**Product**
A two-wheel robot car that avoids obstacles, supplied as a kit for beginners' programming lessons.

**Who needs it and why**
- A ministry of education equips state schools by tender, 2,000 kits a year.
- Pupils build the car, program it and see it react. Schools keep the kits for years and repair them from stock.

**Driving**
- At least 0.5 m/s on a smooth indoor floor, on a fresh battery.
- Climbs a 10° ramp.
- Turns right round inside a 300 mm circle.
- Backs away before touching a flat wall. Pupils set the distance on the car, without a computer, in at least four steps up to 300 mm.
- If it still meets a flat wall head-on, the sensing parts take no blow.
- A blocked wheel damages nothing.

**Size and mass**
- Fits a storage tray 180 x 190 x 90 mm inside.
- At most 350 g with battery.

**Power and control**
- One 9 V alkaline block (6LR61, 48.5 x 26.5 x 17.5 mm), changed without tools; 30 minutes of driving from each.
- One switch stops everything. With it off, the wheels stay still while a program is loaded over USB.
- Room to wire three further sensors.

**Must fit what schools own**
- Nano-format controller: 43.2 x 17.8 mm, two rows of 15 pins, 2.54 mm pitch, rows 15.24 mm apart, 7 to 12 V in.
- TT-size gear motors and wheels: case 22.5 x 18.8 mm; shaft on both faces, 5.4 mm across and 3.7 mm over flats, ending 18.4 mm from the case's middle; 3 mm cross holes 17.5 mm apart, 20.5 mm from the shaft.

**Maker**
- A maker of electronics teaching kits, without metalworking machines: metal parts must be stock items.
- Pupils do the final assembly with screwdriver, pliers and cutters.

## Design

**What the brief asks of the drive**

At the 350 g limit a 10° ramp takes 0.35 x 9.81 x sin 10° = 0.60 N, plus about 0.10 N of rolling drag. The car itself comes to about 300 g, or 2.9 N. I estimate its centre of mass 30 mm ahead of the axle. With the front support 88 mm ahead, a third of the weight rests there and each wheel carries about 1 N; I reckon with 1.1 N.

**Turning inside 300 mm**

1. *Each wheel has its own motor, and the car turns by running them against each other.* One motor with a steered front support would need only one drive. At 45° of steering and 88 mm of wheelbase, though, the outer wheel sweeps a circle of about 350 mm. Turning about the middle of the axle, the farthest points are the plate's front corners, at 128 mm, so the circle is 256 mm.

2. *The axle is at the rear, with one support in front.* An axle in the middle with a support at each end would turn tighter, but four contacts under a stiff plate let a wheel lift on an uneven floor. Three always touch.

3. *The support is a 12 mm steel ball in a moulded PP holder.* A swivelling caster must flip round each time the car reverses, and this car reverses at every obstacle. The flip would throw the nose sideways.

**Torque, speed and stopping**

4. *A 130-size 6 V motor with 48:1 gearing drives a 66 mm wheel.*
   - Rated: 0.7 mN·m x 48 x 65% = 22 mN·m a wheel, so two wheels push with 2 x 0.022 / 0.033 = 1.3 N against the 0.70 N needed.
   - Speed: 250 rpm x π x 0.066 / 60 = 0.86 m/s.
   - Leaving out one 2:1 stage would halve the push to about 0.7 N, with no reserve on the ramp, and double the speed to 1.7 m/s. With about 3.7 m/s² of braking from tyre grip, that takes 0.40 m to stop, beyond the 300 mm warning. At 0.86 m/s it takes 0.10 m.

5. *Four stages fit the TT case on two shafts.* A 9-tooth pinion drives a 27-tooth crown gear, which turns the drive through a right angle, so the motor lies along the plate. Then come 9 to 36 teeth and twice 15 to 30. Each spur pair adds up to 45 teeth at module 0.5, so all share 11.25 mm centres. At stall the last pair carries 78 mN·m / 7.5 mm = 10.4 N. With a form factor of 0.3 its teeth see 10.4 / (2.05 x 0.5 x 0.3) = 34 MPa, against about 65 MPa for acetal.

6. *The shaft runs straight in the ABS case.* The wheel's middle is 27 mm from the case's middle and the journals are about 18 mm apart, so the outer one carries about twice the wheel load, 2.2 N. The last gear's tooth force, 22 / 7.5 = 2.9 N at rated torque, brings that to about 5 N. Over 7 x 1.7 mm that is 0.42 MPa, or 0.04 MPa·m/s against about 0.1 for dry acetal. Grease is enough; no bush is needed.

**Keeping the wheels square**

7. *The base is a flat 3 mm acrylic plate, laser-cut.* A moulded tray could have ribs and clips, but it needs a large tool for a piece that can be flat. Acrylic cuts cleanly but is brittle; if the ears crack in the bump test, the plate must be PET.

8. *Cable ties hold the gear motors and moulded keys locate them.* Ties alone let a motor twist. Two keys under each case, 34 mm apart, sit in slots with 0.2 mm of play, so a case can toe in by 0.2 / 34, or 0.34°, at most. Play in the journals adds about as much at the wheel. The tyres run 2 mm from the plate. The plate hangs below the cases, so the ties carry the weight. Even if the rear tie alone resisted the wheel's lever, it would pull 1.1 x 36.4 / 5.9 = 7 N; it is rated for 80 N. A school's own gear motor has no keys and could twist in its ties, so an acrylic upright stands in the plate beside each motor, screwed to the case's upper cross hole. Its two tabs span 34 mm in slots with 0.6 mm of play, so even a case without keys can toe in by only 0.6 / 34, or 1.0°; sheet 0.3 mm thin makes it 1.5°. The lower cross hole is 2.5 mm above the plate, too low for a nut.

9. *The wheel is a push fit.* The ABS hub's socket clears the shaft by 0.15 mm, and four small ribs, 0.1 mm tight, crush to grip it. The TPE tyre is stretched 1.2 mm in diameter onto its seats.

**Seeing the wall, and meeting it**

10. *A fixed ultrasonic sensor looks ahead.* Infrared is smaller but reads dark furniture badly. A servo to turn the sensor would load a small battery, and the car can turn itself.

11. *The plate's two ears end 123.5 mm ahead of the axle, the sensor's cans at 120 mm.* A flat wall must meet the ears first, but screw play and 2° of error in the bracket's hot bend can bring the cans 0.4 + 31 x tan 2° = 1.5 mm forward. Ears that led by only 0.5 mm would then leave the blow to the cans. These lead by 3.5 mm, so 2 mm remains.

**One 9 V block for everything**

12. *The battery lies under the carrier board.* Behind the axle it would move the centre of mass back by about 8 mm and lighten the ball. On 30 mm standoffs, 8 mm remains between the battery's ties and the solder tails for the leads.

13. *The controller has its own step-up converter.* With both motors stalled the motor rail sags to 6 V, and the controller needs 7 V. The converter holds at least 7.5 V. Its diode keeps USB power off the motors.

14. *The driver is an L293NE, 1 A a channel,* against the 0.7 A that this battery passes to a stalled motor. Each motor has a resettable fuse that holds 0.3 A and trips by 0.6 A.

15. *The slide switch works a transistor,* since it is rated for 0.1 A and the car cruises at 0.45 A.

**Leads**

- The sensor's four jumpers arch back, pass under the board and enter the right-hand terminals. Their loops stay about 7 mm inside the tyre.
- Each motor's two leads are soldered on before packing and cross under the board's front edge.

**Making**

- Laser: plate, and uprights for the gear motors, in acrylic; sensor bracket in acrylic and motor strap in PET, both then bent hot.
- Moulded ABS: case halves and wheel hubs. The same two halves serve left and right, because the gears go in either way round. The hub needs two slides for the tyre's seats.
- Moulded acetal: all gears and the stub shaft, each compound gear in one shot.
- Moulded PP: caster holder. Moulded TPE: tyre.
- FR4: carrier board, soldered before packing.
- Bought: motors, pins, ball, screws, nuts, standoffs, ties, modules, the carrier board's components, battery and leads.

**Assembly**

1. Snap the ball into its holder and the holder into the plate.
2. Fit the standoffs and the sensor bracket.
3. Before packing, stack the gears in one case half, grease, close and screw. Slide in the motor with its pinion and hook on the strap.
4. Screw an upright to each gear motor's inner face. Push on the wheel, set the keys and the upright's tabs in the plate and draw the ties.
5. Push in the sensor; fit the carrier board, the controller and the leads.
6. Slide the battery in from behind and close its ties. For a change, release the tie round its ends, whose catch faces the open tail. Pupils must leave this tie's own end uncut, tucked over the battery, clear of the wheels and of the shaft ends that turn beside it.

**Check against the brief**

| Target | Verdict |
|---|---|
| 0.5 m/s | Met by calculation: 0.86 m/s unloaded at 6 V; 145 rpm would do, which takes 3.5 V, and about 8 - 2.6 = 5.4 V gets past the driver |
| 10° ramp | Met by calculation: 1.3 N against 0.70 N |
| 300 mm circle | Met: 256 mm |
| Backs off before a wall | To be tested; stopping takes 0.10 m at full speed, so on short settings the kit's sample program, not shown yet, must approach more slowly |
| Four distance steps | Met: three switches give eight |
| No blow on the sensor | Met by calculation, and to be tested: the ears lead by 3.5 mm, and screw play and a bend 2° out can take 1.5 mm |
| Blocked wheel | To be tested: on a fresh battery, one motor's stall current is above its fuse's trip current; with both blocked, about 0.55 A each may not trip them until the driver beside them is hot, so the motors' and driver's heat must be worked out |
| Tray 180 x 190 x 90 mm | Met: 157 x 167 x about 76 mm |
| 350 g | Likely, not shown: about 300 g, estimated; the parts must be added up |
| Battery change without tools | To be tested: the end tie opens by hand, but closes again by hand only if its tail is left long |
| 30 minutes a battery | To be tested, and doubtful: 0.45 A is heavy for a 0.55 Ah block; if it falls short, a driver that wastes less voltage must replace the L293NE |
| One switch; still on USB | Open: the circuit in the program's notes would do it, but its transistor, converter, fuses and diodes aren't modelled and must be added to the board |
| Three more sensors | Met for sensors with one signal wire: four ports stay free |
| Controller and TT parts | Met for the sizes; by calculation the upright holds a spare gear motor without keys square to 1.5°, still to be tried with the schools' own motors |
| Years of use | Not shown: gears, journals and motors need an endurance run |
| Pupils' tools | Met: screwdriver for screws, pliers for nuts and standoffs, cutters for ties |
| 2,000 a year | Not costed |

**Weak spots still open**

- A chair leg between the ears strikes the sensor, and one off to the side may be missed; the buyer must say whether a bumper is wanted.
- There are no encoders, so the car drifts if its motors differ; I must ask whether lessons need them.
- The crown mesh has little overlap: an estimated contact ratio of 1.08 with all play taken up, still to be tested. If it skips, that play must be cut.
- Acrylic sheet over 3.3 mm must be sorted out, or the caster won't latch.

To the buyer: the kit can't be released until the missing power circuit is on the board, and the front ears and the uprights for your own motors are tried. The pupils' instructions must say to leave the battery tie's end long, but closing it by hand is still to be tested, like the table's other open points.

design.py (build123d, millimetres) builds the pieces and their assembly, and ends with product, the parts list, where each made piece names the folder of its shop programs. Its other words: bodies: what moves as one, the first standing still; joins: how the copies of a body hold; joints: a tree, each at 0 in the pose drawn; couples: gears, screws, belts and cables; rolls: how it runs on the floor; cables: drawn only; order: each copy with the way it comes from, and how far; show: about six seconds of the product at work; slack: loose by nature, but captive; along: threaded on before the wire is fixed; beside: lies by the product; in_place: wound, tied or threaded where it sits; yearly: how many are made in a year; spec: the ratings, loads, sizes and flows of such a product; drives: what moves each axis. Part 1 of 2:

FILE: design.py
"""Two-wheel obstacle-avoiding robot. It faces -y, its left wheel is at +x, and the origin lies on the floor under the axle."""

from math import acos, cos, degrees, pi, radians, sin, sqrt, tan

from build123d import *


UP = (Align.CENTER, Align.CENTER, Align.MIN)
DOWN = (Align.CENTER, Align.CENTER, Align.MAX)
CUT = Mode.SUBTRACT
SIDES = (1, -1)  # left, right
DRAFT = 0.5
LEAD_IN = 0.3
CUT_PLAY = 0.3  # round what passes through a laser-cut opening

# Wheel, about its own axis: z = 0 is its middle and +z points outward
TYRE_D, TYRE_W, TYRE_WALL = 66, 27, 2.6
TYRE_CROWN, TYRE_SHOULDER = 0.6, 3.2
TREAD_BLOCKS, TREAD_DEPTH, TREAD_GROOVE = 28, 0.8, 1.0
TREAD_RINGS = (4.2, 8.2)  # grooves that run all round, on each side
TREAD_CHANNEL, TREAD_RIB_W, TREAD_RIB_H = 2.2, 0.6, 0.5  # the wide groove in the middle, and the fine rib in it
TREAD_ZIGZAG = ((0.9, 4.2), (-0.2, 8.2), (-0.8, 14))  # a cross groove from the middle outward: round the tyre, across it
RIM_D, RIM_W, RIM_BORE = 52, 25.6, 46.8
BEAD_D, BEAD_IN, BEAD_OUT = 49.8, 9.0, 11.5  # the tyre's seats
BEAD_GRIP = 1.2  # the tyre is stretched by this much on its seats
RIB_W = 1.2
SPOKES = 5
SPOKE_GAP_AT, SPOKE_GAP_R, SPOKE_BEVEL = 23.3, 10.7, 25
SPOKE_TOP_HUB, SPOKE_TOP_RIM, SPOKE_WAIST, SPOKE_FOOT = 12.2, 10.2, 8.6, 2.5
SPOKE_WEB, SPOKE_SKIRT = 1.8, 1.3
BOSS_D, BOSS_ROOT_D, BOSS_CORE_D, BOSS_MOUTH_D, BOSS_FLOOR = 9, 11.5, 6.2, 9.5, 1.6
SOCKET_PLAY, CRUSH_GRIP, CRUSH_RIB_W, CRUSH_RIB_PITCH = 0.15, 0.1, 0.8, 2  # the socket's walls clear the shaft, and only its ribs grip
SPOKE_TURN = {1: 84, -1: -36}

# Gear case, TT size: z is the output axis, the motor lies at -x, and the plate at -y
CASE_W, CASE_T, CASE_REAR, CASE_FRONT, CASE_CORNER, CASE_EDGE = 22.5, 18.8, 11.2, 25.8, 5, 0.4
CASE_WALL, CASE_FLOOR = 1.2, 1.3
NECK_L, NECK_D, NECK_T = 11, 22.4, 17.4
EYE_AT, EYE_W, EYE_L, EYE_T, EYE_HOLE = 13.8, 5.4, 5.3, 2.8, 3
CROSS_HOLE_AT, CROSS_HOLE_PITCH, CROSS_HOLE_D, CROSS_BOSS_D = 20.5, 17.5, 3, 5.2
CASE_SCREW_AT, CASE_SCREW_PITCH, CASE_SCREW_BOSS = 22.8, 10.4, 5.8
CASE_SCREW_D, CASE_SCREW_L, CASE_SCREW_HEAD, CASE_SCREW_SINK, CASE_SCREW_PILOT = 2, 14, 3.8, 1.6, 1.45
PEG_AT, PEG_D, PEG_L, PEG_BOSS = 8.3, 1.6, 2, 3.4
COLLAR_D, COLLAR_H = 9, 0.4
LOCATOR_D, LOCATOR_H = 4, 2  # the boss round each end of the gear pin
KEYS_AT, KEY_L, KEY_T, KEY_H, KEY_PLAY = (3, -31), 4, 2.8, 2, 0.2  # two keys under the case stand in slots of the plate
LUG_AT, LUG_L, LUG_W, LUG_H, LUG_WINDOW = 30.6, 3.4, 5, 0.8, 2
SHAFT_D, SHAFT_FLATS, SHAFT_END, SHAFT_SHOULDER, SHAFT_HOLE = 5.4, 3.7, 18.4, 10, 1.6  # TT output shaft
SHAFT_WEB = 1.2  # the floor of the bore, on which the output pin's flat end stops
JOURNAL_BORE = 7  # the acetal shaft, greased, runs straight in the case at 250 rpm
RUNNING_PLAY, END_PLAY, SEAT_PLAY = 0.12, 0.15, 0.1
JOURNAL_D = JOURNAL_BORE - RUNNING_PLAY

# Gear train, 27/9 x 36/9 x 30/15 x 30/15 = 48:1
MODULE, PRESSURE_ANGLE, BACKLASH = 0.5, 20, 0.1
PINION_ADDENDUM, WHEEL_ADDENDUM, ROOT_CLEARANCE = 0.9, 1.2, 0.25  # in modules; with all play taken up the spur stages keep a contact ratio of 1.2
PINION_TEETH, CROWN_TEETH, SECOND_TEETH, STAGE_PINION_TEETH, STAGE_WHEEL_TEETH = 9, 27, 36, 15, 30
PINION_SHIFT, STAGE_SHIFT = 0.3, 0.15
GEAR_CENTRES = MODULE * (PINION_TEETH + SECOND_TEETH) / 2
PIN_D, PIN_GRIP, GEAR_PIN_L, OUTPUT_PIN_L = 2, 0.04, 20, 20
GEAR_PIN_GRIP, GEAR_PIN_ROOM, OUTPUT_PIN_FOOT = 0.02, 0.3, -9
KNURL_TEETH, KNURL_D, KNURL_ROOT_D, KNURL_L = 10, 2.1, 1.8, 3.4  # straight knurl on the output pin and the motor's shaft
PINION_L = 4
CROWN_RADII = (6.6, 7.1, 7.6, 7.9)
CROWN_D, CROWN_BACK, CROWN_ADDENDUM = 16.4, -4.6, 1
GATE_AT, GATE_WELL_D, GATE_WELL_DEPTH = 5.1, 2.6, 0.6  # the gate's stub stays under the back of each spur gear
SECOND_FACE, THIRD_FACE, OUTPUT_FACE = (-1.3, 0.9), (3.35, 5.05), (5.65, 7.7)
GEAR_HUB_D, STUB_FLANGE_D, STUB_FLANGE_T = 4.6, 8.6, 1.2
CASE_INSIDE = CASE_T / 2 - CASE_FLOOR
THRUST_FACE = CASE_INSIDE - END_PLAY
CROWN_PINION_TOP = THIRD_FACE[0] - END_PLAY

# Motor, 130 frame: its shaft points to +z from the can's front, its tags to -y
MOTOR_D, MOTOR_FLATS, MOTOR_CAN_L, MOTOR_L, MOTOR_SHEET = 20.1, 15.1, 20, 25, 0.5
MOTOR_NOSE_D, MOTOR_NOSE_H, MOTOR_TAIL_D, MOTOR_TAIL_H, MOTOR_SHAFT_L = 6.1, 1.6, 10, 1.7, 9
MOTOR_NOTCH_W, MOTOR_NOTCH_L = 4, 2
TAG_X, TAG_Z, TAG_OUT = 7, -22, 9.2
BRUSH_W, BRUSH_T, BRUSH_KNEE, BRUSH_TIP = 2, 0.2, 3.5, 2
ROTOR_D, ROTOR_Z, ROTOR_L, COMMUTATOR_D, AIR_GAP, MAGNET_L = 13, -10, 8, 3.6, 0.4, 12
MOTOR_PLAY = 0.15
STRAP_W, STRAP_T, STRAP_BEND, STRAP_RING_D, STRAP_TIP = 11, 0.8, 3, 14.4, 3
STRAP_PULL = 0.2  # it is this much too short, so that its end bows and presses the motor home

# Chassis plate
AXLE_Z = TYRE_D / 2
MOTOR_X, WHEEL_X = 43, 70
PLATE_T = 3
PLATE_TOP = AXLE_Z - CASE_W / 2
PLATE_Z = PLATE_TOP - PLATE_T
PLATE_REAR, PLATE_SHOULDER, PLATE_NOSE, PLATE_EAR, PLATE_HALF_W = 18.5, 12, -113, -123.5, 54.5
TIE_W, TIE_T, TIE_HEAD = 2.5, 1, (5, 4.7, 3.6)
TIE_SLOT_W, TIE_SLOT_L = 2.8, 3.5
REAR_SLOT_X, REAR_NOTCH_X = 37, 42  # the two square edges that the rear tie bears on
FRONT_TIE_Y = -(CASE_FRONT + NECK_L + 1.5)
FRONT_BRIDGE = 6  # the front tie wraps this much of the plate between a slot and a notch, right under the motor's axis
NOTCH_X, NOTCH_REAR, NOTCH_FRONT = MOTOR_X + FRONT_BRIDGE / 2, FRONT_TIE_Y + TIE_SLOT_L / 2, FRONT_TIE_Y - TIE_SLOT_L / 2
PLATE_CORNERS = (  # x, y, radius, down the left side
    (38.5, PLATE_REAR, 2), (REAR_NOTCH_X, 15.5, 1), (REAR_NOTCH_X, PLATE_SHOULDER, 0.5), (48, PLATE_SHOULDER, 2), (PLATE_HALF_W, 5.5, 2),
    (PLATE_HALF_W, -30, 2), (50, NOTCH_REAR, 1), (NOTCH_X, NOTCH_REAR, 0.3), (NOTCH_X, NOTCH_FRONT, 0.3), (NOTCH_X + 2, NOTCH_FRONT, 0.5),
    (38, -51, 25), (40.3, -109, 4), (33.5, PLATE_EAR, 2), (25, PLATE_EAR, 2), (25, PLATE_NOSE, 1))
EAR_HOLES = ((29, -116.5), (29.5, -93.5), (33.5, -99.5))
WINDOW_W, WINDOW_L, WINDOW_Y = 17, 34, -14
M3_HOLE, M3_CUT_HOLE = 3.2, 3.4  # drilled, laser-cut
NUT_AF, NUT_H, LOCK_NUT_H = 5.5, 2.4, 4

# Upright beside each gear motor, along the robot's y and up from the plate's top
UPRIGHT_TABS_AT, UPRIGHT_TAB_L, UPRIGHT_LIFT = (-23, 5), 6, 0.5  # between its tabs it clears the plate, so that the case bears
UPRIGHT_RAIL_H, UPRIGHT_POST_REAR, UPRIGHT_H = 6, -15, 24  # the rail passes under the shaft
UPRIGHT_SCREW_D, UPRIGHT_SCREW_L, UPRIGHT_SCREW_HEAD, UPRIGHT_SCREW_HEAD_H = 2.5, 25, 5, 2.1  # M2.5 passes freely through the 3 mm cross hole
UPRIGHT_HOLE, UPRIGHT_NUT_AF, UPRIGHT_NUT_H = 2.9, 5, 2

# Caster
CASTER_Y, CASTER_HOLE, CASTER_STEM_D, CASTER_BARB_D, CASTER_PROUD, CASTER_WELL_D = -88, 14.4, 14.2, 15.7, 3.5, 11.8
BALL_D, BALL_PLAY, BALL_MOUTH_D, CASTER_CUP_D = 12, 0.2, 11.85, 14.4
PUSH_HOLE_D, PUSH_HOLE_AT = 2, 3.2  # a pin pushes the ball out through the dome, for cleaning
CASTER_FLANGE_D, CASTER_WALL = 18, 1.4
CASTER_SLIT_W, CASTER_SLIT_Z = 1.5, 11.5  # four slits let the barb spring through the plate
CASTER_END_PLAY, CASTER_BARB_LAND = 0.35, 0.8  # the barb clears the thickest sheet; its back is flat, so that a knock can't lever it out
CASTER_BARB_Z, CASTER_TOP = PLATE_TOP + CASTER_END_PLAY, PLATE_TOP + CASTER_PROUD

# Sensor, HC-SR04, and its bracket
SENSOR_Y, SENSOR_Z = -108, 45  # front of its board, height of its cans; they end behind the plate's ears, which take a bump
SENSOR_W, SENSOR_H, SENSOR_T = 45, 20, 1.4
CAN_D, CAN_L, CAN_PITCH, CAN_MOUTH_D, CRYSTAL_H = 16, 12, 26, 12.5, 3.5
SENSOR_PINS_UP, SENSOR_PINS_BACK = 8.4, 5.2
BRACKET_T, BRACKET_W, BRACKET_FOOT, BRACKET_DIP_R, BRACKET_HOLE = 3, 48, 15, 5, 16.2
BRACKET_SLIT, CAN_GRIP = 2, 0.2  # a slit from hole to hole lets the upper rim spring, so that two flats in each hole grip the can with 12 N
BRACKET_BEND = 3  # inside radius
BRACKET_Y = SENSOR_Y - CRYSTAL_H - BRACKET_T
BRACKET_SCREW_X, BRACKET_SCREW_Y = 17, BRACKET_Y + 10

# Carrier board, in the robot's x and y
STANDOFF_L, STANDOFF_AF, STANDOFF_STUD = 30, 5, 6
BOARD_W, BOARD_L, BOARD_T, BOARD_Y, BOARD_CORNER = 56, 78, 1.6, -22.5, 3
BOARD_HOLES = [(side * 25, BOARD_Y + way * 36) for side in SIDES for way in SIDES]
BOARD_Z = PLATE_TOP + STANDOFF_L
BOARD_TOP = BOARD_Z + BOARD_T
PITCH, HEADER_PIN, TAIL_L = 2.54, 0.64, 3
MODULE_AT, MODULE_L, MODULE_W, MODULE_PINS, MODULE_ROWS, SOCKET_H = (-3.8, -6.2), 43.2, 17.8, 15, 15.24, 8.5  # Nano format
SMALL_TERMINAL = dict(pitch=3.5, front=3.7, back=2.8, height=8.6)
LARGE_TERMINAL = dict(pitch=5, front=4, back=3.6, height=10)
WIRE_ENTRY_Z, CLAMP_SCREW_D = 2.6, 2
CLAMP_FOOT, CLAMP_TOP, CLAMP_DEPTH, CLAMP_WINDOW, CLAMP_HEAD_Z = 1, 5.6, 3.6, 1.7, 6.4
PORT_X, PORT_YS, MOTOR_TERMINAL_X, MOTOR_TERMINAL_Y = 17.5, (-22.2, -34.4, -46.6), 9.1, -52.5
BATTERY_TERMINAL_AT = (-15.3, 8.2)
JUMPER_L, JUMPER_W = 14, 2.5
SWITCH_H, SWITCH_TRAVEL, SWITCH_LEVER, SWITCH_LEVER_W, SWITCH_WELL = 4.5, 2, 2, 1.5, 1.5
BANK_H, BANK_WELL, BANK_SLIDER_W, BUTTON_H, BUZZER_H = 5.4, 1, 1.6, 3.5, 9.5
DRIVER_W, DRIVER_L, DRIVER_T, DRIVER_LIFT, DRIVER_LEG_W, DRIVER_LEG_Z = 6.4, 19.4, 3.4, 0.8, 1.4, 2.6  # DIP-16
FACE_GROOVE = 0.5  # on terminals and socket strips
CONTACT_GRIP = 0.04  # a square pin in its socket or strip

# 9 V battery, 6LR61, lying under the board
BATTERY_W, BATTERY_T, BATTERY_L, BATTERY_STUDS, BATTERY_STUD_D, BATTERY_STUD_H = 26.5, 17.5, 46.2, 12.7, 5.8, 2.3
BATTERY_Y, BATTERY_EDGE, SNAP_W, SNAP_H, SNAP_T = -45, 2.2, 26, 13, 5.5
BATTERY_TIE_Y, BATTERY_REAR = BATTERY_Y + BATTERY_L / 2, BATTERY_Y + BATTERY_L + SNAP_T
BATTERY_TIE_END = 39  # the end tie's own end, left long over the battery

# USB lead
CORD_D = 4.4
USB_A_AT, USB_A_GRIP, USB_A_SHELL = (79.5, -168, 4), (17, 8, 35), (12, 4.5, 12)  # USB type A
USB_B_AT, USB_B_GRIP, USB_B_SHELL = (31, -160, 5.25), (7.5, 10.5, 28), (3, 6.8, 7)  # USB mini-B, on its edge
USB_B_TURN = -42
CORD_POINTS = ((80.5, -112, 2.8), (82, -86, 2.4), (86, -63, 2.3), (99, -51.5, 2.3), (116, -50, 2.4), (125, -60, 3),
               (119, -75, 4), (99, -92, 6), (80, -108, 7.5), (63, -124.5, 6))


def grid(count, pitch, rows=1, row_pitch=0):
    return [((i - (count - 1) / 2) * pitch, (j - (rows - 1) / 2) * row_pitch) for j in range(rows) for i in range(count)]


# Leads of the board's through-hole parts about each part's middle, and the drill for them
LEADS = {
    "Port terminal": (grid(3, SMALL_TERMINAL["pitch"]), 1.2),
    "Motor terminal": (grid(2, SMALL_TERMINAL["pitch"]), 1.2),
    "Battery terminal": (grid(2, LARGE_TERMINAL["pitch"]), 1.3),
    "Controller": (grid(MODULE_PINS, PITCH, 2, MODULE_ROWS), 1.0),
    "Motor driver": (grid(2, 3 * PITCH, 8, PITCH), 0.8),
    "Buzzer": (grid(2, 7.6), 1.0),
    "Switch bank": (grid(2, 3 * PITCH, 3, PITCH), 0.8),
    "Power switch": (grid(3, 2), 0.8),
    "Start button": (grid(2, 6.5, 2, 4.5), 1.1),
    "Servo header": (grid(1, 0, 3, PITCH), 1.0),
    "Serial socket": (grid(1, 0, 4, PITCH), 1.0),
    "Capacitor": (grid(2, 2.5), 0.8),
}
SWITCH_LEGS, SWITCH_LEG_HOLE = grid(2, 8.2), 1.5
BOARD_PARTS = {  # reference: part, x, y, turn
    "A1": ("Controller", *MODULE_AT, 0),
    "U1": ("Motor driver", 0, -43.5, 0),
    "BZ1": ("Buzzer", 6.6, -24.8, 90),
    "C1": ("Capacitor", 24.1, -12.5, 90),
    "SW1": ("Power switch", -3.3, 10.5, 0),
    "SW2": ("Start button", 7.2, 10, 0),
    "SW3": ("Switch bank", -5.3, -26.3, 90),
    "J1": ("Battery terminal", *BATTERY_TERMINAL_AT, 180),
    "J2": ("Motor terminal", MOTOR_TERMINAL_X, MOTOR_TERMINAL_Y, 0),
    "J3": ("Motor terminal", -MOTOR_TERMINAL_X, MOTOR_TERMINAL_Y, 0),
    **{f"J{4 + k}": ("Port terminal", -PORT_X, y, -90) for k, y in enumerate(PORT_YS)},
    **{f"J{7 + k}": ("Port terminal", PORT_X, y, 90) for k, y in enumerate(PORT_YS)},
    "J10": ("Servo header", 16.5, 12, 90),
    "J11": ("Serial socket", 24.6, 2.5, 0),
}


def rise(height, angle=DRAFT):
    return height * tan(radians(angle))


def rounded_polygon(corners):
    """A face through corners (x, y) or (x, y, radius)."""
    with BuildSketch(mode=Mode.PRIVATE) as face:
        Polygon(*[c[:2] for c in corners], align=None)
        for x, y, *radius in corners:
            if radius:
                fillet(face.vertices().sort_by_distance((x, y, 0))[0], radius[0])
    return face.sketch


def turned(corners):
    """A solid of revolution about z through corners (r, z) or (r, z, radius)."""
    with BuildPart(mode=Mode.PRIVATE) as solid:
        with BuildSketch(Plane.XZ):
            add(rounded_polygon(corners))
        revolve(axis=Axis.Z)
    return solid.part


def flatted(diameter, flats):
    with BuildSketch(mode=Mode.PRIVATE) as section:
        Circle(diameter / 2)
        Rectangle(diameter + 1, flats, mode=Mode.INTERSECT)
    return section.sketch


# ---------------------------------------------------------------- chassis

def plate_outline():
    with BuildSketch(mode=Mode.PRIVATE) as outline:
        add(rounded_polygon([(-x, y, r) for x, y, r in PLATE_CORNERS] + list(reversed(PLATE_CORNERS))))
        with Locations((0, WINDOW_Y)):
            RectangleRounded(WINDOW_W, WINDOW_L, 1, mode=CUT)
        with Locations((0, CASTER_Y)):
            Circle(CASTER_HOLE / 2, mode=CUT)
        with Locations(*BOARD_HOLES, *[(side * x, y) for side in SIDES for x, y in (*EAR_HOLES, (BRACKET_SCREW_X, BRACKET_SCREW_Y))]):
            Circle(M3_CUT_HOLE / 2, mode=CUT)
        for side in SIDES:
            for y, end_play in zip(KEYS_AT, (KEY_PLAY, 1)):
                with Locations((side * MOTOR_X, y)):
                        RectangleRounded(KEY_T + KEY_PLAY, KEY_L + end_play, 0.2, mode=CUT)  # for the gear case's keys
            with Locations(*[(side * (MOTOR_X - (CASE_T + PLATE_T) / 2), y) for y in UPRIGHT_TABS_AT]):
                RectangleRounded(PLATE_T + 2 * CUT_PLAY, UPRIGHT_TAB_L + 1, 0.5, mode=CUT)  # for the upright's tabs
            with Locations((side * (REAR_SLOT_X - TIE_SLOT_W / 2), EYE_AT), (side * (MOTOR_X - (FRONT_BRIDGE + TIE_SLOT_W) / 2), FRONT_TIE_Y),
                           (side * (BATTERY_W + TIE_SLOT_W) / 2, BATTERY_TIE_Y)):
                RectangleRounded(TIE_SLOT_W, TIE_SLOT_L, 0.5, mode=CUT)
        with Locations((0, BATTERY_Y - TIE_SLOT_W / 2), (0, BATTERY_REAR + TIE_SLOT_W / 2)):
            RectangleRounded(TIE_SLOT_L, TIE_SLOT_W, 0.5, mode=CUT)  # for the tie round the battery's ends
    return outline.sketch


def make_chassis_plate():
    with BuildPart() as plate:
        extrude(plate_outline(), amount=PLATE_T)
    return plate.part


def make_motor_upright():
    """It holds a gear motor without keys square."""
    (front, front_end), (rear, rear_end) = [(y - UPRIGHT_TAB_L / 2, y + UPRIGHT_TAB_L / 2) for y in UPRIGHT_TABS_AT]
    with BuildPart() as upright:
        with BuildSketch():
            add(rounded_polygon([
                (front, -PLATE_T), (front_end, -PLATE_T), (front_end, UPRIGHT_LIFT, 0.5), (rear, UPRIGHT_LIFT, 0.5), (rear, -PLATE_T),
                (rear_end, -PLATE_T), (rear_end, UPRIGHT_RAIL_H, 1), (UPRIGHT_POST_REAR, UPRIGHT_RAIL_H, 2), (UPRIGHT_POST_REAR, UPRIGHT_H, 2),
                (front, UPRIGHT_H, 2)]))
            with Locations((-CROSS_HOLE_AT, (CASE_W + CROSS_HOLE_PITCH) / 2)):
                Circle(UPRIGHT_HOLE / 2, mode=CUT)
        extrude(amount=PLATE_T)
    return upright.part


def bracket_upright():
    """Across and up from the underside of the foot, above the bend."""
    start, eyes = BRACKET_BEND + BRACKET_T, SENSOR_Z - PLATE_TOP
    rim = (BRACKET_W - CAN_PITCH) / 2
    dip = eyes + sqrt((rim + BRACKET_DIP_R) ** 2 - (CAN_PITCH / 2) ** 2)
    with BuildSketch(mode=Mode.PRIVATE) as upright:
        Polygon((-BRACKET_W / 2, start), (BRACKET_W / 2, start), (BRACKET_W / 2, eyes), (CAN_PITCH / 2, eyes), (0, dip),
                (-CAN_PITCH / 2, eyes), (-BRACKET_W / 2, eyes), align=None)
        with Locations((0, dip)):
            Circle(BRACKET_DIP_R, mode=CUT)
        with Locations((0, eyes)), GridLocations(CAN_PITCH, 0, 2, 1):
            Circle(rim)
            add(flatted(BRACKET_HOLE, CAN_D - CAN_GRIP), mode=CUT)
        with Locations((0, eyes)):
            Rectangle(CAN_PITCH, BRACKET_SLIT, align=(Align.CENTER, Align.MAX), mode=CUT)
    return upright.sketch


def bracket_foot():
    """Across and back from the upright's front, behind the bend."""
    start, half = BRACKET_BEND + BRACKET_T, BRACKET_W / 2
    with BuildSketch(mode=Mode.PRIVATE) as foot:
        add(rounded_polygon([(-half, start), (half, start), (half, BRACKET_FOOT, 1.5), (-half, BRACKET_FOOT, 1.5)]))
        with Locations((0, BRACKET_SCREW_Y - BRACKET_Y)), GridLocations(2 * BRACKET_SCREW_X, 0, 2, 1):
            Circle(M3_CUT_HOLE / 2, mode=CUT)
    return foot.sketch


def make_sensor_bracket():
    outer = BRACKET_BEND + BRACKET_T
    with BuildPart() as bracket:
        extrude(bracket_foot(), amount=BRACKET_T, dir=(0, 0, 1))
        extrude(Plane.XZ * bracket_upright(), amount=BRACKET_T, dir=(0, 1, 0))
        with BuildSketch(Plane.YZ):
            with Locations((outer, outer)):
                Circle(outer)
                Circle(BRACKET_BEND, mode=CUT)
            Rectangle(outer, outer, align=Align.MIN, mode=Mode.INTERSECT)
        extrude(amount=BRACKET_W / 2, both=True)
    return bracket.part


def caster_blank():
    """The holder's outside. It stands over the floor's z = 0, as fitted."""
    mouth = BALL_D / 2 - sqrt((BALL_D + BALL_PLAY) ** 2 - BALL_MOUTH_D ** 2) / 2
    lip, under = mouth - 0.5, PLATE_Z - CASTER_WALL
    cup, stem, flange, barb = CASTER_CUP_D / 2, CASTER_STEM_D / 2, CASTER_FLANGE_D / 2, CASTER_BARB_D / 2
    return turned([
        (0, mouth), (BALL_MOUTH_D / 2, mouth), (BALL_MOUTH_D / 2 + LEAD_IN, lip), (cup - LEAD_IN, lip), (cup, BALL_D / 2),
        (cup + rise(under - BALL_D / 2), under, 0.4), (flange - 0.05, under), (flange, PLATE_Z - rise(2, 1)), (stem, PLATE_Z), (stem, CASTER_BARB_Z),
        (barb - 0.02, CASTER_BARB_Z), (barb, CASTER_BARB_Z + CASTER_BARB_LAND), (stem - 0.1, CASTER_TOP), (0, CASTER_TOP)])


def caster_slits(width):
    half, top = width / 2, CASTER_TOP + 1
    spread = half + rise(top - CASTER_SLIT_Z)
    with BuildPart(mode=Mode.PRIVATE) as slits:
        for turn in (45, 135):
            with BuildSketch(Plane.XZ.rotated((0, 0, turn))):
                Polygon((-half, CASTER_SLIT_Z), (half, CASTER_SLIT_Z), (spread, top), (-spread, top), align=None)
            extrude(amount=CASTER_FLANGE_D, both=True)
        Cylinder(CASTER_WELL_D / 2 - 0.5, top, align=UP, mode=CUT)
    return slits.part


def make_caster_holder():
    """The ball bears on the top of its dome, so it rolls rather than skids."""
    seat, well = (BALL_D + BALL_PLAY) / 2, CASTER_WELL_D / 2
    with BuildPart(mode=Mode.PRIVATE) as hollow:
        with Locations((0, 0, BALL_D / 2)):
            Cone(well - rise(CASTER_TOP - BALL_D / 2), well, CASTER_TOP - BALL_D / 2, align=UP)
            Sphere(seat + CASTER_WALL, mode=CUT)
        fillet(hollow.edges().filter_by(GeomType.CIRCLE).sort_by(Axis.Z)[0], 0.5)
    with BuildPart() as holder:
        add(caster_blank())
        add(hollow.part, mode=CUT)
        with Locations((0, 0, BALL_D / 2)):
            Sphere(seat, mode=CUT)
        add(caster_slits(CASTER_SLIT_W), mode=CUT)
        with Locations((0, -PUSH_HOLE_AT, BALL_D / 2)):
            Cylinder(PUSH_HOLE_D / 2, BALL_D, align=UP, mode=CUT)
    return holder.part


def make_caster_ball():
    with BuildPart() as ball:
        Sphere(BALL_D / 2)
    return ball.part


# ---------------------------------------------------------------- wheel

def spoke_gaps(grow):
    """The five openings between the spokes, or with grow the skirts round them."""
    r, low = SPOKE_GAP_R + grow, SPOKE_FOOT - 1
    if grow:
        cone = turned([(0, low), (r, low), (r + rise(RIM_W / 2 - low, 1), RIM_W / 2), (0, RIM_W / 2)])
    else:
        cone = turned([(0, low), (r + rise(SPOKE_WAIST - low, 1), low), (r, SPOKE_WAIST),
                       (r + rise(RIM_W / 2 - SPOKE_WAIST, SPOKE_BEVEL), RIM_W / 2), (0, RIM_W / 2)])
    with BuildPart(mode=Mode.PRIVATE) as gaps:
        with PolarLocations(SPOKE_GAP_AT, SPOKES, start_angle=180 / SPOKES):
            add(cone)
    return gaps.part


def spoke_star():
    reach, root = BEAD_D / 2 - 0.6, BOSS_ROOT_D / 2
    with BuildPart(mode=Mode.PRIVATE) as hollow:
        add(turned([(0, 0), (reach + 1, 0), (reach + 1, SPOKE_TOP_RIM - SPOKE_WEB), (root, SPOKE_TOP_HUB - SPOKE_WEB), (0, SPOKE_TOP_HUB - SPOKE_WEB)]))
        add(spoke_gaps(SPOKE_SKIRT), mode=CUT)
    with BuildPart(mode=Mode.PRIVATE) as star:
        add(turned([(0, SPOKE_FOOT), (reach, SPOKE_FOOT), (reach, SPOKE_TOP_RIM), (root, SPOKE_TOP_HUB), (0, SPOKE_TOP_HUB)]))
        add(spoke_gaps(0), mode=CUT)
        add(hollow.part, mode=CUT)
    return star.part


HUB_END = MOTOR_X + SHAFT_SHOULDER - WHEEL_X
SOCKET_DEPTH = SHAFT_END - SHAFT_SHOULDER + 0.4


def make_wheel_hub():
    rim, seat, half, waist = RIM_D / 2, BEAD_D / 2, RIM_W / 2, RIM_BORE / 2 - 0.1
    outside = [(seat, BEAD_IN - RIB_W - 0.1), (rim, BEAD_IN - RIB_W), (rim, BEAD_IN - 0.1), (seat, BEAD_IN), (seat, BEAD_OUT),
               (rim, BEAD_OUT + 0.1), (rim, half, 0.5)]
    floor = HUB_END + SOCKET_DEPTH + BOSS_FLOOR
    with BuildPart() as hub:
        add(turned([*[(r, -z, *round_) for r, z, *round_ in reversed(outside)], *outside,
                    (waist + 0.4, half, 0.6), (waist, SPOKE_WAIST), (waist + 0.3, -half, 0.6)]))
        add(spoke_star())
        add(turned([(0, HUB_END), (BOSS_D / 2, HUB_END, 0.5), (BOSS_ROOT_D / 2, SPOKE_TOP_HUB - 1), (0, SPOKE_TOP_HUB - 1)]))
        add(turned([(0, floor), (BOSS_CORE_D / 2, floor, 0.8), (BOSS_ROOT_D / 2 - SPOKE_WEB, SPOKE_TOP_HUB - 2),
                    (BOSS_MOUTH_D / 2, SPOKE_TOP_HUB), (0, SPOKE_TOP_HUB)]), mode=CUT)
        with BuildSketch(Plane.XY.offset(HUB_END)):  # socket for the TT output shaft, a push fit on ribs that crush
            add(flatted(SHAFT_D + SOCKET_PLAY, SHAFT_FLATS + SOCKET_PLAY))
            for side in SIDES:
                with Locations(Location((0, side * (SHAFT_FLATS - CRUSH_GRIP + CRUSH_RIB_W) / 2))), GridLocations(CRUSH_RIB_PITCH, 0, 2, 1):
                    Circle(CRUSH_RIB_W / 2, mode=CUT)
        extrude(amount=SOCKET_DEPTH, taper=DRAFT, mode=CUT)
        extrude(Plane.XY.offset(HUB_END) * flatted(SHAFT_D + 0.7, SHAFT_FLATS + 0.7), amount=0.5, taper=45, mode=CUT)
    return hub.part


def tyre_section(depth):
    """The outside of the tyre from sidewall to sidewall, sunk by depth under the tread."""
    crown, half = TYRE_D / 2 - depth, TYRE_W / 2 - depth
    shoulder = TYRE_SHOULDER - depth
    flat = half - shoulder
    with BuildSketch(mode=Mode.PRIVATE) as section:
        with BuildLine():
            edge = crown - TYRE_CROWN
            ThreePointArc((edge, -flat), (crown, 0), (edge, flat))
            for way in SIDES:
                RadiusArc((edge, way * flat), (edge - shoulder - 0.3, way * half), -way * (shoulder + 0.3))
                Line((edge - shoulder - 0.3, way * half), (RIM_D / 2 + 0.3, way * (half - 0.6)))
            Line((RIM_D / 2 + 0.3, half - 0.6), (RIM_D / 2 + 0.3, 0.6 - half))
        make_face()
    return section.sketch


def tyre_hollow():
    """The air inside the tyre, out to its beads."""
    under = TYRE_D / 2 - TYRE_WALL
    side = [(BEAD_D / 2 - 1, BEAD_IN), (RIM_D / 2 + 0.6, BEAD_IN), (RIM_D / 2 + 1.8, TYRE_W / 2 - TYRE_WALL, 1),
            (under - TYRE_CROWN + 0.2, TYRE_W / 2 - TYRE_WALL, 1.5)]
    return turned([*[(r, -z, *round_) for r, z, *round_ in side], (under, 0, 40), *reversed(side)])


def make_tyre():
    with BuildSketch(mode=Mode.PRIVATE) as cross:
        path = [(-a, -b) for a, b in reversed(TREAD_ZIGZAG)] + list(TREAD_ZIGZAG)
        Polygon(*[(a + TREAD_GROOVE / 2, b) for a, b in path], *[(a - TREAD_GROOVE / 2, b) for a, b in reversed(path)], align=None)
    with BuildPart(mode=Mode.PRIVATE) as groove:
        extrude(Plane.YZ.offset(TYRE_D / 2 - TYRE_SHOULDER + 0.4) * cross.sketch, amount=TYRE_SHOULDER, dir=(1, 0, 0))
        revolve(Plane.XZ * tyre_section(TREAD_DEPTH), Axis.Z, mode=CUT)
    with BuildSketch(mode=Mode.PRIVATE) as rings:
        with Locations(*[(TYRE_D / 2, way * z) for z in TREAD_RINGS for way in SIDES]):
            Rectangle(2 * TYRE_SHOULDER, TREAD_GROOVE)
        with Locations((TYRE_D / 2, 0)):
            Rectangle(2 * TYRE_SHOULDER, TREAD_CHANNEL)
        add(tyre_section(TREAD_DEPTH), mode=CUT)
    with BuildPart() as tyre:
        with BuildSketch(Plane.XZ):
            add(tyre_section(0))
            with Locations((BEAD_D / 2 - BEAD_GRIP / 2, 0)):
                Rectangle(3, 2 * BEAD_OUT, align=(Align.MIN, Align.CENTER))
            add(rings.sketch, mode=CUT)
        revolve(axis=Axis.Z)
        add(tyre_hollow(), mode=CUT)
        with PolarLocations(0, TREAD_BLOCKS, start_angle=180 / TREAD_BLOCKS):
            add(groove.part, mode=CUT)
        with BuildSketch(Plane.XZ):
            with Locations((TYRE_D / 2 - TREAD_DEPTH, 0)):
                Rectangle(2 * TREAD_RIB_H, TREAD_RIB_W)
        revolve(axis=Axis.Z)
    return tyre.part


# ---------------------------------------------------------------- gear case

CASE_SCREWS = [(-CASE_SCREW_AT, side * CASE_SCREW_PITCH / 2) for side in SIDES]
CROSS_HOLES = [(-CROSS_HOLE_AT, side * CROSS_HOLE_PITCH / 2) for side in SIDES]
PEGS = [(PEG_AT, side * PEG_AT) for side in SIDES]


def case_outline(inset):
    half, rear, front = CASE_W / 2 - inset, CASE_REAR - inset, inset - CASE_FRONT
    return rounded_polygon([(front, -half, 0.5), (rear, -half, CASE_CORNER - inset), (rear, half, CASE_CORNER - inset), (front, half, 0.5)])


def neck_half(diameter, flats, start, end):
    """Half a flatted round along x, with draft on both ends."""
    with BuildPart(mode=Mode.PRIVATE) as neck:
        extrude(Plane.YZ.offset(start) * flatted(diameter, flats), amount=end - start)
        with BuildSketch():
            with Locations(((start + end) / 2, 0)):
                Rectangle(end - start, 2 * diameter)
        extrude(amount=flats, taper=DRAFT, mode=Mode.INTERSECT)
    return neck.part


def cored_hole(diameter, depth):
    """This wide at its far end, with draft toward the parting face."""
    return turned([(0, 0), (diameter / 2 + rise(depth), 0), (diameter / 2, depth), (0, depth)])


def gear_room():
    with BuildSketch(mode=Mode.PRIVATE) as room:
        add(case_outline(CASE_WALL))
    with BuildPart(mode=Mode.PRIVATE) as hollow:
        extrude(room.sketch, amount=CASE_INSIDE, taper=DRAFT)
        fillet(hollow.faces().sort_by(Axis.Z)[-1].edges(), CASE_EDGE)
        for places, d in ((PEGS, PEG_BOSS), (CROSS_HOLES, CROSS_BOSS_D), (CASE_SCREWS, CASE_SCREW_BOSS)):
            with Locations(*places):
                Cone(d / 2, d / 2 + rise(CASE_INSIDE), CASE_INSIDE, align=UP, mode=CUT)
    return max(hollow.solids(), key=lambda s: s.volume)


def pin_seat():
    """The blind hole that the gear pin is pressed into, with its lead-in."""
    r, mouth, floor = (PIN_D - GEAR_PIN_GRIP) / 2, CASE_INSIDE, GEAR_PIN_L / 2 + GEAR_PIN_ROOM
    return turned([(0, mouth - 1), (r + LEAD_IN, mouth - 1), (r + LEAD_IN, mouth), (r, mouth + LEAD_IN), (r, floor), (0, floor)])


def case_key(side):
    """Half a key on this side of y, with a lead-in round its tip."""
    root = CASE_W / 2 - CASE_WALL / 2
    with BuildPart(mode=Mode.PRIVATE) as key:
        with Locations((0, side * (root + CASE_W / 2 + KEY_H) / 2, 0)):
            Box(KEY_L, CASE_W / 2 + KEY_H - root, KEY_T)
        chamfer(key.faces().sort_by(Axis.Y)[-(side > 0)].edges(), 2 * LEAD_IN)
        split(bisect_by=Plane.XY)
    return key.part


def case_half(key_side):
    """What both halves share, so that the gears go in either way round. The parting face lies on z = 0."""
    with BuildPart(mode=Mode.PRIVATE) as half:
        extrude(case_outline(0), amount=CASE_T / 2, taper=DRAFT)
        fillet(half.faces().sort_by(Axis.Z)[-1].edges(), CASE_EDGE)
        add(neck_half(NECK_D, NECK_T, -CASE_FRONT - NECK_L, 1 - CASE_FRONT))
        extrude(rounded_polygon([(CASE_REAR - 1, -EYE_W / 2), (CASE_REAR + EYE_L, -EYE_W / 2, 1), (CASE_REAR + EYE_L, EYE_W / 2, 1),
                                 (CASE_REAR - 1, EYE_W / 2)]), amount=EYE_T / 2)
        with Locations((0, 0, CASE_T / 2)):
            Cylinder(COLLAR_D / 2, COLLAR_H, align=UP)
        with Locations((-GEAR_CENTRES, 0, CASE_T / 2)):
            Cone(LOCATOR_D / 2, LOCATOR_D / 2 - 0.1, LOCATOR_H, align=UP)
        with Locations(*[(x, 0) for x in KEYS_AT]):
            add(case_key(key_side))
        with BuildSketch(Plane.XZ):  # lug for the strap, with a ramp
            Polygon((-LUG_AT, NECK_T / 2), (-LUG_AT, NECK_T / 2 + LUG_H), (-LUG_AT - 1, NECK_T / 2 + LUG_H), (-LUG_AT - LUG_L, NECK_T / 2), align=None)
        extrude(amount=LUG_W / 2, both=True)
        add(gear_room(), mode=CUT)
        add(neck_half(MOTOR_D + MOTOR_PLAY, MOTOR_FLATS + MOTOR_PLAY, -CASE_FRONT - NECK_L - 2, rise(MOTOR_FLATS / 2) - CASE_FRONT), mode=CUT)
        add(neck_half(MOTOR_NOSE_D + MOTOR_PLAY, MOTOR_D, -CASE_FRONT - 1, -CASE_SCREW_AT + CASE_SCREW_BOSS / 2), mode=CUT)
        with Locations((LUG_WINDOW / 2 - LUG_AT, 0, 0)):
            Box(LUG_WINDOW, LUG_W, CASE_T + 2, align=UP, mode=CUT)
        Hole(JOURNAL_BORE / 2)
        with Locations((-GEAR_CENTRES, 0)):
            add(pin_seat(), mode=CUT)
        with Locations((EYE_AT, 0)):
            Hole(EYE_HOLE / 2)
        with Locations(*CROSS_HOLES):
            add(cored_hole(CROSS_HOLE_D, CASE_T / 2), mode=CUT)
    return half.part


def make_outer_case():
    with BuildPart() as case:
        add(case_half(-1))
        with Locations(*PEGS):
            add(turned([(0, -PEG_L), (PEG_D / 2 - LEAD_IN, -PEG_L), (PEG_D / 2, LEAD_IN - PEG_L), (PEG_D / 2, 0), (0, 0)]))
        with Locations(*CASE_SCREWS):
            add(cored_hole(CASE_SCREW_D + 0.2, CASE_T / 2), mode=CUT)
            with Locations((0, 0, CASE_T / 2)):
                Cylinder(CASE_SCREW_HEAD / 2 + 0.1, CASE_SCREW_SINK, align=DOWN, mode=CUT)
    return case.part


def make_inner_case():
    with BuildPart() as case:
        add(case_half(1))
        with Locations(*PEGS):
            add(cored_hole(PEG_D + SEAT_PLAY, PEG_L + 2), mode=CUT)
        with Locations(*CASE_SCREWS):
            add(cored_hole(CASE_SCREW_PILOT, CASE_T / 2), mode=CUT)
    return case.part


STRAP_END = -CASE_FRONT - MOTOR_L + STRAP_PULL
STRAP_START = STRAP_TIP - LUG_AT
STRAP_WINDOW, STRAP_WINDOW_AT = (LUG_L + 2 * CUT_PLAY, LUG_W + 2 * CUT_PLAY), -LUG_AT - LUG_L / 2 - CUT_PLAY


def make_motor_strap():
    with BuildPart() as strap:
        with BuildSketch(Plane.XZ):
            for grow, mode in ((STRAP_T, Mode.ADD), (0, CUT)):
                end, half, bend = STRAP_END - grow, NECK_T / 2 + grow, STRAP_BEND + grow
                add(rounded_polygon([(end, -half, bend), (STRAP_START, -half), (STRAP_START, half), (end, half, bend)]), mode=mode)
        extrude(amount=STRAP_W / 2, both=True)
        with BuildSketch(Plane.YZ.offset(STRAP_END)):
            Circle(STRAP_RING_D / 2)
            Rectangle(STRAP_RING_D, NECK_T - 2 * STRAP_BEND, mode=Mode.INTERSECT)
        extrude(amount=-STRAP_T)
        with Locations(Plane.YZ.offset(STRAP_END)):
            Cylinder(MOTOR_TAIL_D / 2 + 0.1, 4 * STRAP_T, mode=CUT)
        with Locations((STRAP_WINDOW_AT, 0)):
            Box(*STRAP_WINDOW, 2 * NECK_T, mode=CUT)
    return strap.part


# ---------------------------------------------------------------- gears

def involute(angle):
    return tan(angle) - angle


def half_tooth(teeth, shift, radius):
    """Half the angle that an involute tooth fills at this radius."""
    pitch, pressure = MODULE * teeth / 2, radians(PRESSURE_ANGLE)
    thickness = MODULE * (pi / 2 + 2 * shift * tan(pressure)) - BACKLASH / 2
    return thickness / (2 * pitch) + involute(pressure) - involute(acos(min(1, pitch * cos(pressure) / radius)))


def spur(teeth, shift):
    """The outline of a spur gear, with a tooth on +x. Pinions are shifted out, wheels in."""
    pitch = MODULE * teeth / 2
    own, mate = (PINION_ADDENDUM, WHEEL_ADDENDUM) if shift > 0 else (WHEEL_ADDENDUM, PINION_ADDENDUM)
    root, tip = pitch + MODULE * (shift - mate - ROOT_CLEARANCE), pitch + MODULE * (shift + own)
    base = max(root, pitch * cos(radians(PRESSURE_ANGLE)))

    def point(tooth, side, radius):
        angle = 2 * pi * tooth / teeth + side * half_tooth(teeth, shift, radius)
        return radius * cos(angle), radius * sin(angle)

    with BuildSketch(mode=Mode.PRIVATE) as outline:
        with BuildLine():
            for k in range(teeth):
                for side in SIDES:
                    ThreePointArc(*[point(k, side, r) for r in (base, (base + tip) / 2, tip)])
                    if base > root:
                        Line(point(k, side, root), point(k, side, base))
                Line(point(k, -1, tip), point(k, 1, tip))
                Line(point(k, 1, root), point(k + 1, -1, root))
        make_face()
    return outline.sketch


def toothed(teeth, shift, low, high):
    with BuildPart(mode=Mode.PRIVATE) as gear:
        extrude(Plane.XY.offset(low) * spur(teeth, shift), amount=high - low, dir=(0, 0, 1))
    return gear.part


def gear_bore(diameter, low, high):
    """A bore with a lead-in at its lower end."""
    return turned([(0, low), (diameter / 2 + LEAD_IN, low), (diameter / 2, low + LEAD_IN), (diameter / 2, high), (0, high)])


def gate_well(back):
    r = GATE_WELL_D / 2
    with BuildPart(mode=Mode.PRIVATE) as well:
        with Locations((GATE_AT, 0, back)):
            Cone(r, r - rise(GATE_WELL_DEPTH, 15), GATE_WELL_DEPTH, align=UP)
    return well.part


def make_motor_pinion():
    with BuildPart() as pinion:
        add(toothed(PINION_TEETH, PINION_SHIFT, 0, PINION_L))
        add(gear_bore(PIN_D - PIN_GRIP, 0, PINION_L), mode=CUT)
    return pinion.part


CROWN_ROOT = -MODULE * (PINION_TEETH / 2 + PINION_SHIFT + PINION_ADDENDUM + ROOT_CLEARANCE)
CROWN_TIP = -MODULE * (PINION_TEETH / 2 + PINION_SHIFT - CROWN_ADDENDUM)


def crown_tooth():
    """At each radius the rack that rolls on the pinion there."""
    with BuildPart(mode=Mode.PRIVATE) as tooth:
        for radius in CROWN_RADII:
            rolling = radius * PINION_TEETH / CROWN_TEETH
            slope = tan(acos(MODULE * PINION_TEETH / 2 * cos(radians(PRESSURE_ANGLE)) / rolling))
            half = pi * radius / CROWN_TEETH - rolling * half_tooth(PINION_TEETH, PINION_SHIFT, rolling) - BACKLASH / 2
            foot, top = (half - slope * (z + rolling) for z in (CROWN_ROOT, CROWN_TIP))
            with BuildSketch(Plane.YZ.offset(radius)):
                Polygon((-foot, CROWN_ROOT), (foot, CROWN_ROOT), (top, CROWN_TIP), (-top, CROWN_TIP), align=None)
        loft(ruled=True)
    return tooth.part


def make_crown_gear():
    """Its long hub keeps it upright, and stands on the case's floor, where the tooth force holds it."""
    with BuildPart() as gear:
        with Locations((0, 0, CROWN_BACK)):
            Cylinder(CROWN_D / 2, CROWN_ROOT - CROWN_BACK, align=UP)
            Cone(GEAR_HUB_D / 2 - 0.1, GEAR_HUB_D / 2, CROWN_BACK + CASE_INSIDE, align=DOWN)
        with PolarLocations(0, CROWN_TEETH):
            add(crown_tooth())
        add(toothed(PINION_TEETH, PINION_SHIFT, CROWN_ROOT, CROWN_PINION_TOP))
        add(gear_bore(PIN_D + RUNNING_PLAY, -CASE_INSIDE, CROWN_PINION_TOP), mode=CUT)
    return gear.part


def make_second_gear():
    top = OUTPUT_FACE[0] - END_PLAY
    with BuildPart() as gear:
        add(toothed(SECOND_TEETH, -PINION_SHIFT, *SECOND_FACE))
        add(toothed(STAGE_PINION_TEETH, STAGE_SHIFT, SECOND_FACE[1], top))
        add(gear_bore(PIN_D + RUNNING_PLAY, SECOND_FACE[0], top), mode=CUT)
        add(gate_well(SECOND_FACE[0]), mode=CUT)
    return gear.part


def make_third_gear():
    with BuildPart() as gear:
        add(toothed(STAGE_WHEEL_TEETH, -STAGE_SHIFT, *THIRD_FACE))
        add(toothed(STAGE_PINION_TEETH, STAGE_SHIFT, THIRD_FACE[1], THRUST_FACE))
        add(gear_bore(PIN_D + RUNNING_PLAY, THIRD_FACE[0], THRUST_FACE), mode=CUT)
        add(gate_well(THIRD_FACE[0]), mode=CUT)
    return gear.part


def shaft_end(start, pin_end):
    """Journal and flatted end of the output shaft, bored blind from start for the output pin, and cored from its end."""
    with BuildPart(mode=Mode.PRIVATE) as shaft:
        with Locations((0, 0, THRUST_FACE)):
            Cylinder(JOURNAL_D / 2, SHAFT_SHOULDER - THRUST_FACE, align=UP)
        extrude(Plane.XY.offset(SHAFT_SHOULDER) * flatted(SHAFT_D, SHAFT_FLATS), amount=SHAFT_END - SHAFT_SHOULDER, taper=DRAFT)
        chamfer(shaft.faces().sort_by(Axis.Z)[-1].edges(), LEAD_IN)
    with BuildPart(mode=Mode.PRIVATE) as bore:
        add(gear_bore(PIN_D - PIN_GRIP, start, pin_end))
        with Locations((0, 0, SHAFT_END)):
            depth = SHAFT_END - pin_end - SHAFT_WEB
            Cone(SHAFT_HOLE / 2, SHAFT_HOLE / 2 + rise(depth), depth, align=DOWN)
    return shaft.part, bore.part


def make_output_gear():
    shaft, bore = shaft_end(OUTPUT_FACE[0], OUTPUT_PIN_FOOT + OUTPUT_PIN_L)
    with BuildPart() as gear:
        add(toothed(STAGE_WHEEL_TEETH, -STAGE_SHIFT, *OUTPUT_FACE))
        with Locations((0, 0, OUTPUT_FACE[1])):
            Cylinder(STUB_FLANGE_D / 2, THRUST_FACE - OUTPUT_FACE[1], align=UP)
        add(shaft)
        add(bore, mode=CUT)
        add(gate_well(OUTPUT_FACE[0]), mode=CUT)
    return gear.part


def make_stub_shaft():
    start = END_PLAY - SECOND_FACE[0]
    shaft, bore = shaft_end(start, -OUTPUT_PIN_FOOT)
    with BuildPart() as stub:
        with Locations((0, 0, THRUST_FACE)):
            Cylinder(STUB_FLANGE_D / 2, STUB_FLANGE_T, align=DOWN)
        with Locations((0, 0, start)):
            Cone(GEAR_HUB_D / 2 - 0.1, GEAR_HUB_D / 2, THRUST_FACE - start, align=UP)
        add(shaft)
        add(bore, mode=CUT)
    return stub.part


def knurled_bar(low, high, knurls):
    """A 2 mm steel bar, knurled about these heights. The crests cut into the acetal that is pressed on."""
    with BuildSketch(mode=Mode.PRIVATE) as star:
        Polygon(*[Vector((KNURL_D, KNURL_ROOT_D)[k % 2] / 2, 0).rotate(Axis.Z, 180 * k / KNURL_TEETH) for k in range(2 * KNURL_TEETH)], align=None)
    with BuildPart(mode=Mode.PRIVATE) as bar:
        with Locations((0, 0, low)):
            Cylinder(PIN_D / 2, high - low, align=UP)
        chamfer(bar.edges().filter_by(GeomType.CIRCLE), 0.2)
        for z in knurls:
            with Locations((0, 0, z)):
                Cylinder(KNURL_D, KNURL_L, mode=CUT)
            extrude(Plane.XY.offset(z) * star.sketch, amount=KNURL_L / 2, both=True)
    return bar.part


def make_gear_pin():
    with BuildPart() as pin:
        add(knurled_bar(0, GEAR_PIN_L, ()))
    return pin.part


def make_output_pin():
    with BuildPart() as pin:
        add(knurled_bar(0, OUTPUT_PIN_L, (PINION_L / 2, OUTPUT_PIN_L - PINION_L / 2)))
    return pin.part


# ---------------------------------------------------------------- motor, bought as a unit

def make_motor_can():
    with BuildPart() as can:
        extrude(flatted(MOTOR_D, MOTOR_FLATS), amount=-MOTOR_CAN_L)
        fillet(can.faces().sort_by(Axis.Z)[-1].edges(), 0.9)
        Cylinder(MOTOR_NOSE_D / 2, MOTOR_NOSE_H, align=UP)
        extrude(Plane.XY.offset(-MOTOR_SHEET) * flatted(MOTOR_D - 2 * MOTOR_SHEET, MOTOR_FLATS - 2 * MOTOR_SHEET), amount=-MOTOR_CAN_L, mode=CUT)
        Cylinder(MOTOR_NOSE_D / 2 - MOTOR_SHEET, 2 * (MOTOR_NOSE_H - MOTOR_SHEET), mode=CUT)
        Hole(PIN_D / 2 + 0.3)
        with Locations((0, 0, -MOTOR_CAN_L)):
            Box(MOTOR_D + 1, MOTOR_NOTCH_W, MOTOR_NOTCH_L, align=UP, mode=CUT)
            with GridLocations(MOTOR_D - 2, 0, 2, 1):  # tabs, bent over the end cap
                Box(1.2, 1.4, MOTOR_NOTCH_L + 0.4, align=UP)
    return can.part


def make_motor_bush():
    with BuildPart() as bush:
        Cylinder(MOTOR_NOSE_D / 2 - MOTOR_SHEET, 2 * (MOTOR_NOSE_H - MOTOR_SHEET))
        Hole(PIN_D / 2 + 0.02)
    return bush.part


def make_motor_magnets():
    with BuildPart() as magnets:
        with BuildSketch(Plane.XY.offset(ROTOR_Z)):
            Circle(MOTOR_D / 2 - MOTOR_SHEET)
            Circle(ROTOR_D / 2 + AIR_GAP, mode=CUT)
            Rectangle(MOTOR_D, MOTOR_FLATS - 3, mode=Mode.INTERSECT)
        extrude(amount=MAGNET_L / 2, both=True)
    return magnets.part


def make_motor_brush():
    """A leaf that lies on the commutator and ends in a solder tag."""
    with BuildPart() as brush:
        with BuildSketch():
            leaf = COMMUTATOR_D / 2 + 0.02
            inner, outer = ([(leaf + t, BRUSH_TIP), (leaf + t, t - BRUSH_KNEE), (TAG_X + t, t - BRUSH_KNEE), (TAG_X + t, -TAG_OUT)] for t in (0, BRUSH_T))
            Polygon(*inner, *reversed(outer), align=None)
        extrude(amount=BRUSH_W / 2, both=True)
    return brush.part


BRUSH_PLACES = [Location((0, 0, TAG_Z), (0, turn, 0)) for turn in (0, 180)]

def make_motor_end_cap():
    with BuildPart() as cap:
        extrude(Plane.XY.offset(-MOTOR_CAN_L) * flatted(MOTOR_D, MOTOR_FLATS), amount=MOTOR_CAN_L - MOTOR_L)
        fillet(cap.faces().sort_by(Axis.Z)[0].edges(), 2)
        extrude(Plane.XY.offset(-MOTOR_CAN_L) * flatted(MOTOR_D - 2 * MOTOR_SHEET, MOTOR_FLATS - 2 * MOTOR_SHEET), amount=MOTOR_NOTCH_L)
        with Locations((0, 0, -MOTOR_L)):
            Cylinder(MOTOR_TAIL_D / 2, MOTOR_TAIL_H, align=DOWN)
        chamfer(cap.edges().group_by(Axis.Z)[0], 0.4)
        extrude(Plane.XY.offset(1.2 - MOTOR_L) * flatted(MOTOR_D - 5, MOTOR_FLATS - 3), amount=MOTOR_L, mode=CUT)
        Hole(PIN_D / 2 + 0.02)
        with Locations((0, 0, -MOTOR_L)), GridLocations(MOTOR_D - 0.6, 0, 2, 1):
            Box(2.6, 2, MOTOR_L, align=UP, mode=CUT)  # grooves for the can's tabs
        with Locations(*BRUSH_PLACES):
            add(make_motor_brush(), mode=CUT)
    return cap.part


def rotor_core():
    with BuildPart(mode=Mode.PRIVATE) as core:
        with BuildSketch(Plane.XY.offset(ROTOR_Z)):
            Circle(ROTOR_D / 2)
            Circle(ROTOR_D / 2 - 0.9, mode=CUT)
            with PolarLocations(ROTOR_D / 2, 3, start_angle=60):
                Rectangle(3, 1.8, mode=CUT)
            with PolarLocations(ROTOR_D / 4 - 0.2, 3):
                Rectangle(ROTOR_D / 2 - 0.4, 2)
            Circle(2)
        extrude(amount=ROTOR_L / 2, both=True)
    return core.part


def make_motor_rotor():
    with BuildPart() as rotor:
        add(knurled_bar(-MOTOR_L - MOTOR_TAIL_H - 0.3, MOTOR_SHAFT_L, (MOTOR_SHAFT_L - PINION_L / 2,)))
        add(rotor_core())
        with Locations((0, 0, MOTOR_SHEET - MOTOR_NOSE_H - END_PLAY)):
            Cylinder(1.6, 1.5, align=DOWN)  # thrust sleeve
    return rotor.part


def make_motor_winding():
    with BuildPart() as winding:
        with BuildSketch(Plane.YZ.offset(2.6)):
            with Locations((0, ROTOR_Z)):
                RectangleRounded(5.4, ROTOR_L + 3.4, 1.7)
                Rectangle(2, ROTOR_L, mode=CUT)
        coil = extrude(amount=2.2, mode=Mode.PRIVATE)
        with PolarLocations(0, 3):
            add(coil)
        with Locations((0, 0, 1.2 - MOTOR_L + END_PLAY)):
            Cylinder(COMMUTATOR_D / 2, 6, align=UP)
            Cylinder(PIN_D / 2, 6, align=UP, mode=CUT)
    return winding.part


# ---------------------------------------------------------------- fasteners and ties

def make_screw(diameter, length, head, head_h, point):
    """Pan head with a cross recess."""
    r = diameter / 2
    with BuildPart() as screw:
        add(turned([(0, -length), (max(r - point, 0.2), -length), (r, point - length), (r, 0), (head / 2, 0), (head / 2, 0.45 * head_h),
                    (0.3 * head, head_h), (0, head_h)]))
        with Locations((0, 0, head_h)), PolarLocations(0, 2, angular_range=180):
            Box(0.5 * head, 0.12 * head, 0.6 * head_h, align=DOWN, mode=CUT)
    return screw.part


def hexagon_bar(flats, length):
    with BuildPart(mode=Mode.PRIVATE) as bar:
        Cylinder(0.59 * flats, length, align=UP)
        chamfer(bar.edges().filter_by(GeomType.CIRCLE), 0.08 * flats)
        with BuildSketch():
            RegularPolygon(flats / 2, 6, major_radius=False)
        extrude(amount=length, mode=Mode.INTERSECT)
    return bar.part


def make_nut(diameter=3, flats=NUT_AF, height=NUT_H):
    with BuildPart() as nut:
        add(hexagon_bar(flats, height))
        Hole(diameter / 2)
    return nut.part


def make_lock_nut():
    with BuildPart() as nut:
        add(make_nut())
        with Locations((0, 0, NUT_H)):
            Cone(2.6, 2.2, LOCK_NUT_H - NUT_H, align=UP)
        Hole(1.5)
    return nut.part


def make_standoff():
    with BuildPart() as standoff:
        add(hexagon_bar(STANDOFF_AF, STANDOFF_L))
        Cylinder(1.5, STANDOFF_STUD, align=DOWN)
        chamfer(standoff.edges().group_by(Axis.Z)[0], LEAD_IN)
        with Locations((0, 0, STANDOFF_L)):
            Cylinder(1.5, STANDOFF_STUD, align=DOWN, mode=CUT)
    return standoff.part


def make_tie(inside, head_at):
    """A cable tie drawn closed round this outline in x and z, its tail cut off at the head."""
    with BuildPart() as tie:
        with Locations(head_at):
            Box(*TIE_HEAD)
            fillet(tie.edges().filter_by(GeomType.LINE), 0.7)
        with BuildSketch(Plane.XZ):
            add(inside)
            offset(amount=TIE_T)
        extrude(amount=TIE_W / 2, both=True)
        extrude(Plane.XZ * inside, amount=TIE_HEAD[1], both=True, mode=CUT)
    return tie.part


def make_rear_tie():
    """Drawn tight through the case's eye, and round the plate between slot and edge; x from the motor's middle."""
    eye, top = EYE_T / 2, AXLE_Z - sqrt(EYE_HOLE ** 2 - TIE_W ** 2) / 2
    slot, edge = REAR_SLOT_X - MOTOR_X, REAR_NOTCH_X - MOTOR_X
    inside = rounded_polygon([(slot, PLATE_Z), (edge, PLATE_Z), (edge, PLATE_TOP), (eye, AXLE_Z - EYE_W / 2), (eye, top), (-eye - 1, top, 1), (slot, PLATE_TOP)])
    return make_tie(inside, Location((-eye - 3.4, 0, top - 1), (0, 110, 0)))
